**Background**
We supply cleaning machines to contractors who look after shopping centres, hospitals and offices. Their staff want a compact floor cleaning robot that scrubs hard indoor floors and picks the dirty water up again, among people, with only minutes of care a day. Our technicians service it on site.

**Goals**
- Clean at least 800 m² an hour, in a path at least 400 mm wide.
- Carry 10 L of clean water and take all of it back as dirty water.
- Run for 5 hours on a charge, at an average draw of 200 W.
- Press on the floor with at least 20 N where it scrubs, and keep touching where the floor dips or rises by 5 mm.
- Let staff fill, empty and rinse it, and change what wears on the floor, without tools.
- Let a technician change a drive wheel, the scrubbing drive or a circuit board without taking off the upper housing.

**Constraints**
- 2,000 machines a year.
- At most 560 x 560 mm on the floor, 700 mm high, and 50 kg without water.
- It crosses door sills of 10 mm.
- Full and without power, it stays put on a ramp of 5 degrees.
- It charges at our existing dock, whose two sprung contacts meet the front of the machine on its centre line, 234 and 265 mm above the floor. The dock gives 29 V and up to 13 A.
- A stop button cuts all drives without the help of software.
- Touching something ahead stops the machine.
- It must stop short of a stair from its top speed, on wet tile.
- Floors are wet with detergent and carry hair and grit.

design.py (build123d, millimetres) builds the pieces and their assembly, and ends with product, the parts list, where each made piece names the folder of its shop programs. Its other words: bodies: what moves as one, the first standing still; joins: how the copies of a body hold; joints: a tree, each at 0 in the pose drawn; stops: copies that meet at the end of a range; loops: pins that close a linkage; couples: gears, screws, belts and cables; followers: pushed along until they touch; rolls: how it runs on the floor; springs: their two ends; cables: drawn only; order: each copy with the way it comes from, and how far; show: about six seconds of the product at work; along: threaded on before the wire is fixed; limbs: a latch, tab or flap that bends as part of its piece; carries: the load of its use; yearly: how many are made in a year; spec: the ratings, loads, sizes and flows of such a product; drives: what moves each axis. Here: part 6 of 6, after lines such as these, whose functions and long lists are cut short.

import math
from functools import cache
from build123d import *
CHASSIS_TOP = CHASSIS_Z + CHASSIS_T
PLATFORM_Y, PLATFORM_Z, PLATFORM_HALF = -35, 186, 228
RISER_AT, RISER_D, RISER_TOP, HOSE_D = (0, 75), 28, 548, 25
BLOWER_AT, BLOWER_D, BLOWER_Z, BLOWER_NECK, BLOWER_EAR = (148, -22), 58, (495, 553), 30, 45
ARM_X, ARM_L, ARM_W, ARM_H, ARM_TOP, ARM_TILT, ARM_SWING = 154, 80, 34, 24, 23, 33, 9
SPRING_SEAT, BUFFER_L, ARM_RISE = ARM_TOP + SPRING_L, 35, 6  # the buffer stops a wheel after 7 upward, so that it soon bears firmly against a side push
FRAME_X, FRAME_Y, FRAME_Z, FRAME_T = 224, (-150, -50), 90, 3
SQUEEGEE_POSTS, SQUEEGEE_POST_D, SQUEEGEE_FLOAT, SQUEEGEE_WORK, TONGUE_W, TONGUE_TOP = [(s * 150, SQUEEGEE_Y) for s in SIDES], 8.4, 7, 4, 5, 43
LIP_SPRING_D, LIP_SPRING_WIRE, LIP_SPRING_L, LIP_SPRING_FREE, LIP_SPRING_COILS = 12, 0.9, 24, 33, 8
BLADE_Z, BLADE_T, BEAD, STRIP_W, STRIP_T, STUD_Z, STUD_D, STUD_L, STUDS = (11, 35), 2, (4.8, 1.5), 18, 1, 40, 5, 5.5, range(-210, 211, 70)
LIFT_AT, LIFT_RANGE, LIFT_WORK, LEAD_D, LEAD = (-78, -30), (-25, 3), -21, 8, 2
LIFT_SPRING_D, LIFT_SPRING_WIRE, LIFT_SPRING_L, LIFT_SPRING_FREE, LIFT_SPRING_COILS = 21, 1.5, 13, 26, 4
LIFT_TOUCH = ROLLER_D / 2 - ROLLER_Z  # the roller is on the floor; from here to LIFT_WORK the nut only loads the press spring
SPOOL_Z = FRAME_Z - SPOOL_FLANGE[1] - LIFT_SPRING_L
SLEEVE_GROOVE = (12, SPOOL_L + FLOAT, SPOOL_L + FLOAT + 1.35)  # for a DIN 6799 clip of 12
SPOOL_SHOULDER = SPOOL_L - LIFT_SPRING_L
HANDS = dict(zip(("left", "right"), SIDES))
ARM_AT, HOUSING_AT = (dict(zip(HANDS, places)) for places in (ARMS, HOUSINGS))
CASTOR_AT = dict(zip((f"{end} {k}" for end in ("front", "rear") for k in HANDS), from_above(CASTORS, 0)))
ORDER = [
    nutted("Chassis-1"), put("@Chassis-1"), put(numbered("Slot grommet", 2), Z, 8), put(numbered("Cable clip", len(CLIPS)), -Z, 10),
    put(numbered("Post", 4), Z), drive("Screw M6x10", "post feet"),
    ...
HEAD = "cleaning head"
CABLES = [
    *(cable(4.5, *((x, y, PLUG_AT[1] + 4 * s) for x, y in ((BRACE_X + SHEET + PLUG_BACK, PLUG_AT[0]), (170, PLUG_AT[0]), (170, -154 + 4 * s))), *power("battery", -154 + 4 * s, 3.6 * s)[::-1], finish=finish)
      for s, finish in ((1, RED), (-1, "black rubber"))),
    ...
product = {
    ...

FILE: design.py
    "springs": [
        *({"copy": f"Wheel spring-{n}", "from": ["frame", list((at * Pos(0, ARM_L, SPRING_SEAT)).position)], "to": [f"{k} arm", list((at * Pos(0, ARM_L, ARM_TOP)).position)]}
          for n, (k, at) in enumerate(ARM_AT.items(), 1)),
        {"copy": "Lift spring-1", "from": ["lift nut", [*LIFT_AT, SPOOL_Z]], "to": ["lift spool", [*LIFT_AT, SPOOL_Z + LIFT_SPRING_L]]},
        {"copy": "Press spring-1", "from": ["lift nut", [*LIFT_AT, SPOOL_Z + SLEEVE_GROOVE[1]]], "to": ["lift spool", [*LIFT_AT, SPOOL_Z + SPOOL_SHOULDER]]},
        *({"copy": f"Squeegee spring-{n}", "from": [HEAD, [*at, FRAME_Z]], "to": ["squeegee", [*at, FRAME_Z - LIP_SPRING_L]]} for n, at in enumerate(SQUEEGEE_POSTS, 1)),
    ],
    "drives": [
        # Without power the brakes hold 86 N: the full robot stays on a slope of 7 degrees, and a hand still pushes it
        *({"joint": f"{k} wheel", "by": [f"Hub motor stator-{n}", f"Hub motor rotor-{n}"], "rated": 4, "peak": 10, "speed": 573, "brake": True} for n, k in enumerate(HANDS, 1)),
        {"joint": "roller", "by": ["Roller motor case-1", "Roller motor rotor-1"], "rated": 1.05, "peak": 2.6, "speed": 5250},
        {"joint": "head lift", "by": ["Lift motor case-1", "Lift screw-1"], "rated": 150, "peak": 300, "speed": 5},
        {"joint": "blower", "by": ["Blower case-1", "Blower impeller-1"], "rated": 0.04, "peak": 0.08, "speed": 150000},
    ],
    "rolls": {"along": [0, -1, 0], "wheels": [*([f"{k} wheel", f"Tyre-{n}"] for n, k in enumerate(HANDS, 1)), *([f"{k} castor wheel", f"Castor wheel-{n}"] for n, k in enumerate(CASTOR_AT, 1))]},
    "cables": CABLES,
    "order": ORDER,
    "show": [
        {"light": True, "seconds": 0.4},
        {"move": {"head lift": -BLADE_Z[0]}, "seconds": 0.5},
        {"move": {"head lift": LIFT_TOUCH, "squeegee float": SQUEEGEE_WORK}, "seconds": 0.5},
        {"move": {"roll": 600, "roller": 2160, "blower": 3600}, "seconds": 2.5, "steady": True},
        {"move": {"head lift": 0, "squeegee float": 0}, "seconds": 0.7},
        {"move": {"lid": 100, "door": 80}, "seconds": 1},
        {"move": {"lid": 0, "door": 0}, "seconds": 0.8},
    ],
    "carries": [{"on": ["Clean tank floor-1"], "newtons": 100}, {"on": ["Waste tank-1"], "newtons": 100}],
    "spec": {"size": [514.5, 503, 633.5], "grams": 40000, "volts": 25.6, "watts": 200, "run_hours": 5,
             "flows": [{"of": "air", "bar": -0.15, "in": [*RISER_AT, PLATFORM_Z - 20], "out": [*BLOWER_AT, CHASSIS_TOP + 5], "bore": 12}]},
}
